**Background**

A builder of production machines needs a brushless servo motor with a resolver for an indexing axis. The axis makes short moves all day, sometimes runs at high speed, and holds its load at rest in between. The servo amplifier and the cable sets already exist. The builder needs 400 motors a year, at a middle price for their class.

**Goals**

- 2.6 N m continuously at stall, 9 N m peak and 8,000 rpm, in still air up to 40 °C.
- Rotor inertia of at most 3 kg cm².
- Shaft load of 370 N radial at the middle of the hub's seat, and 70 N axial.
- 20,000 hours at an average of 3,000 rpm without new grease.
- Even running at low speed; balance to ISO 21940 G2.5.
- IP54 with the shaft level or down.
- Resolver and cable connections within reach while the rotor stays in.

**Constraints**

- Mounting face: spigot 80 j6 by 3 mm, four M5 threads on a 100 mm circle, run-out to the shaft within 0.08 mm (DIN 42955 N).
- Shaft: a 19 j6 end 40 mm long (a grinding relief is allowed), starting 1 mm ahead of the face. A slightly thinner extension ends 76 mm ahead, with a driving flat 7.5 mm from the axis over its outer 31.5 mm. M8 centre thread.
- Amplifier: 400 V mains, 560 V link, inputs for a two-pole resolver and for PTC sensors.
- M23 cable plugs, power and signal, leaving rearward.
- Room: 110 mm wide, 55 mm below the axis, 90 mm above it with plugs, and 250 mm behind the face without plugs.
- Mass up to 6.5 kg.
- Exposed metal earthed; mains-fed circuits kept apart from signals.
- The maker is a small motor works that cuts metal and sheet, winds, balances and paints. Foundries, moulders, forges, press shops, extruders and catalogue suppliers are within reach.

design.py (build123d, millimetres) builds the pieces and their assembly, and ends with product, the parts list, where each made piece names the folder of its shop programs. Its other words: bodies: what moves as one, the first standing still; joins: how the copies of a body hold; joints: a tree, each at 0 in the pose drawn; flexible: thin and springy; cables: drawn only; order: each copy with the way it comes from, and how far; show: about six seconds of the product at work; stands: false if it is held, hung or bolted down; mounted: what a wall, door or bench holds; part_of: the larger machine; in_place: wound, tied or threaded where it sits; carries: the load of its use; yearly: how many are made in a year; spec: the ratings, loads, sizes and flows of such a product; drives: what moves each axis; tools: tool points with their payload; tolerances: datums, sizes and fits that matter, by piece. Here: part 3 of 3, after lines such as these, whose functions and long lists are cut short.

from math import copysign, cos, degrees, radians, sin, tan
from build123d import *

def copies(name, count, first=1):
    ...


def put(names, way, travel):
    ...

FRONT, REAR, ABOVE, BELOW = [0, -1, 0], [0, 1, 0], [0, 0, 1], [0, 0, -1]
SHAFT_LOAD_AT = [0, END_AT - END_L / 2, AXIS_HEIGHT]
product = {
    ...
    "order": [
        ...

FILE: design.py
        put("@rear end", REAR, 55),  # phase plug and sensor plug go through their passages first
        put(copies("Tie screw", 4), FRONT, 175),
        put("Resolver spacer-1", REAR, 40),
        put(["Resolver stator-1", "Resolver rotor-1"], REAR, 35),
        put("Resolver nut-1", REAR, 20),
        put(copies("Resolver clamp", 3), REAR, 20),
        put(copies("Clamp screw", 3), REAR, 25),
        put("Resolver grommet-1", REAR, 20),
        put("Gasket-1", ABOVE, 10),
        put("Earth lug-1", ABOVE, 30),
        put("Earth washer-1", ABOVE, 30),
        put("Earth screw-1", ABOVE, 40),
        put("@connectors", ABOVE, 20),
        put(copies("Plate screw", 4), ABOVE, 35),
        put("@cover", REAR, 25),
        put(copies("Cover screw", 4), REAR, 20),
        put("Flange plate-1", FRONT, 105),
        put(copies("Flange screw", 3), FRONT, 115),  # loosely at first; tightened once the spigot is centred on the shaft by dial gauge
        put("Rating plate-1", ABOVE, 10),
    ],
    "show": [
        {"move": {"shaft": 90}, "seconds": 0.7}, {"move": {"shaft": 180}, "seconds": 0.7}, {"move": {"shaft": 270}, "seconds": 0.7},
        {"move": {"shaft": 1440}, "seconds": 2}, {"move": {"shaft": 0}, "seconds": 2.2},
    ],
    "carries": [{"on": ["Shaft-1"], "newtons": 370}],
    "stands": False,
    "mounted": ["Flange plate-1"],
    "part_of": "servo axis of a production machine",
    "spec": {
        "grams": 5300,
        "volts": 400,
        "ip": 54,
        "mates": [["Flange plate-1", "PCD 100"]],
        "loads": [{"on": "Shaft-1", "newtons": 370, "way": BELOW, "at": SHAFT_LOAD_AT}, {"on": "Shaft-1", "newtons": 70, "way": REAR, "at": SHAFT_LOAD_AT},
                  {"joint": "shaft", "newton_metres": 9}],
    },
}
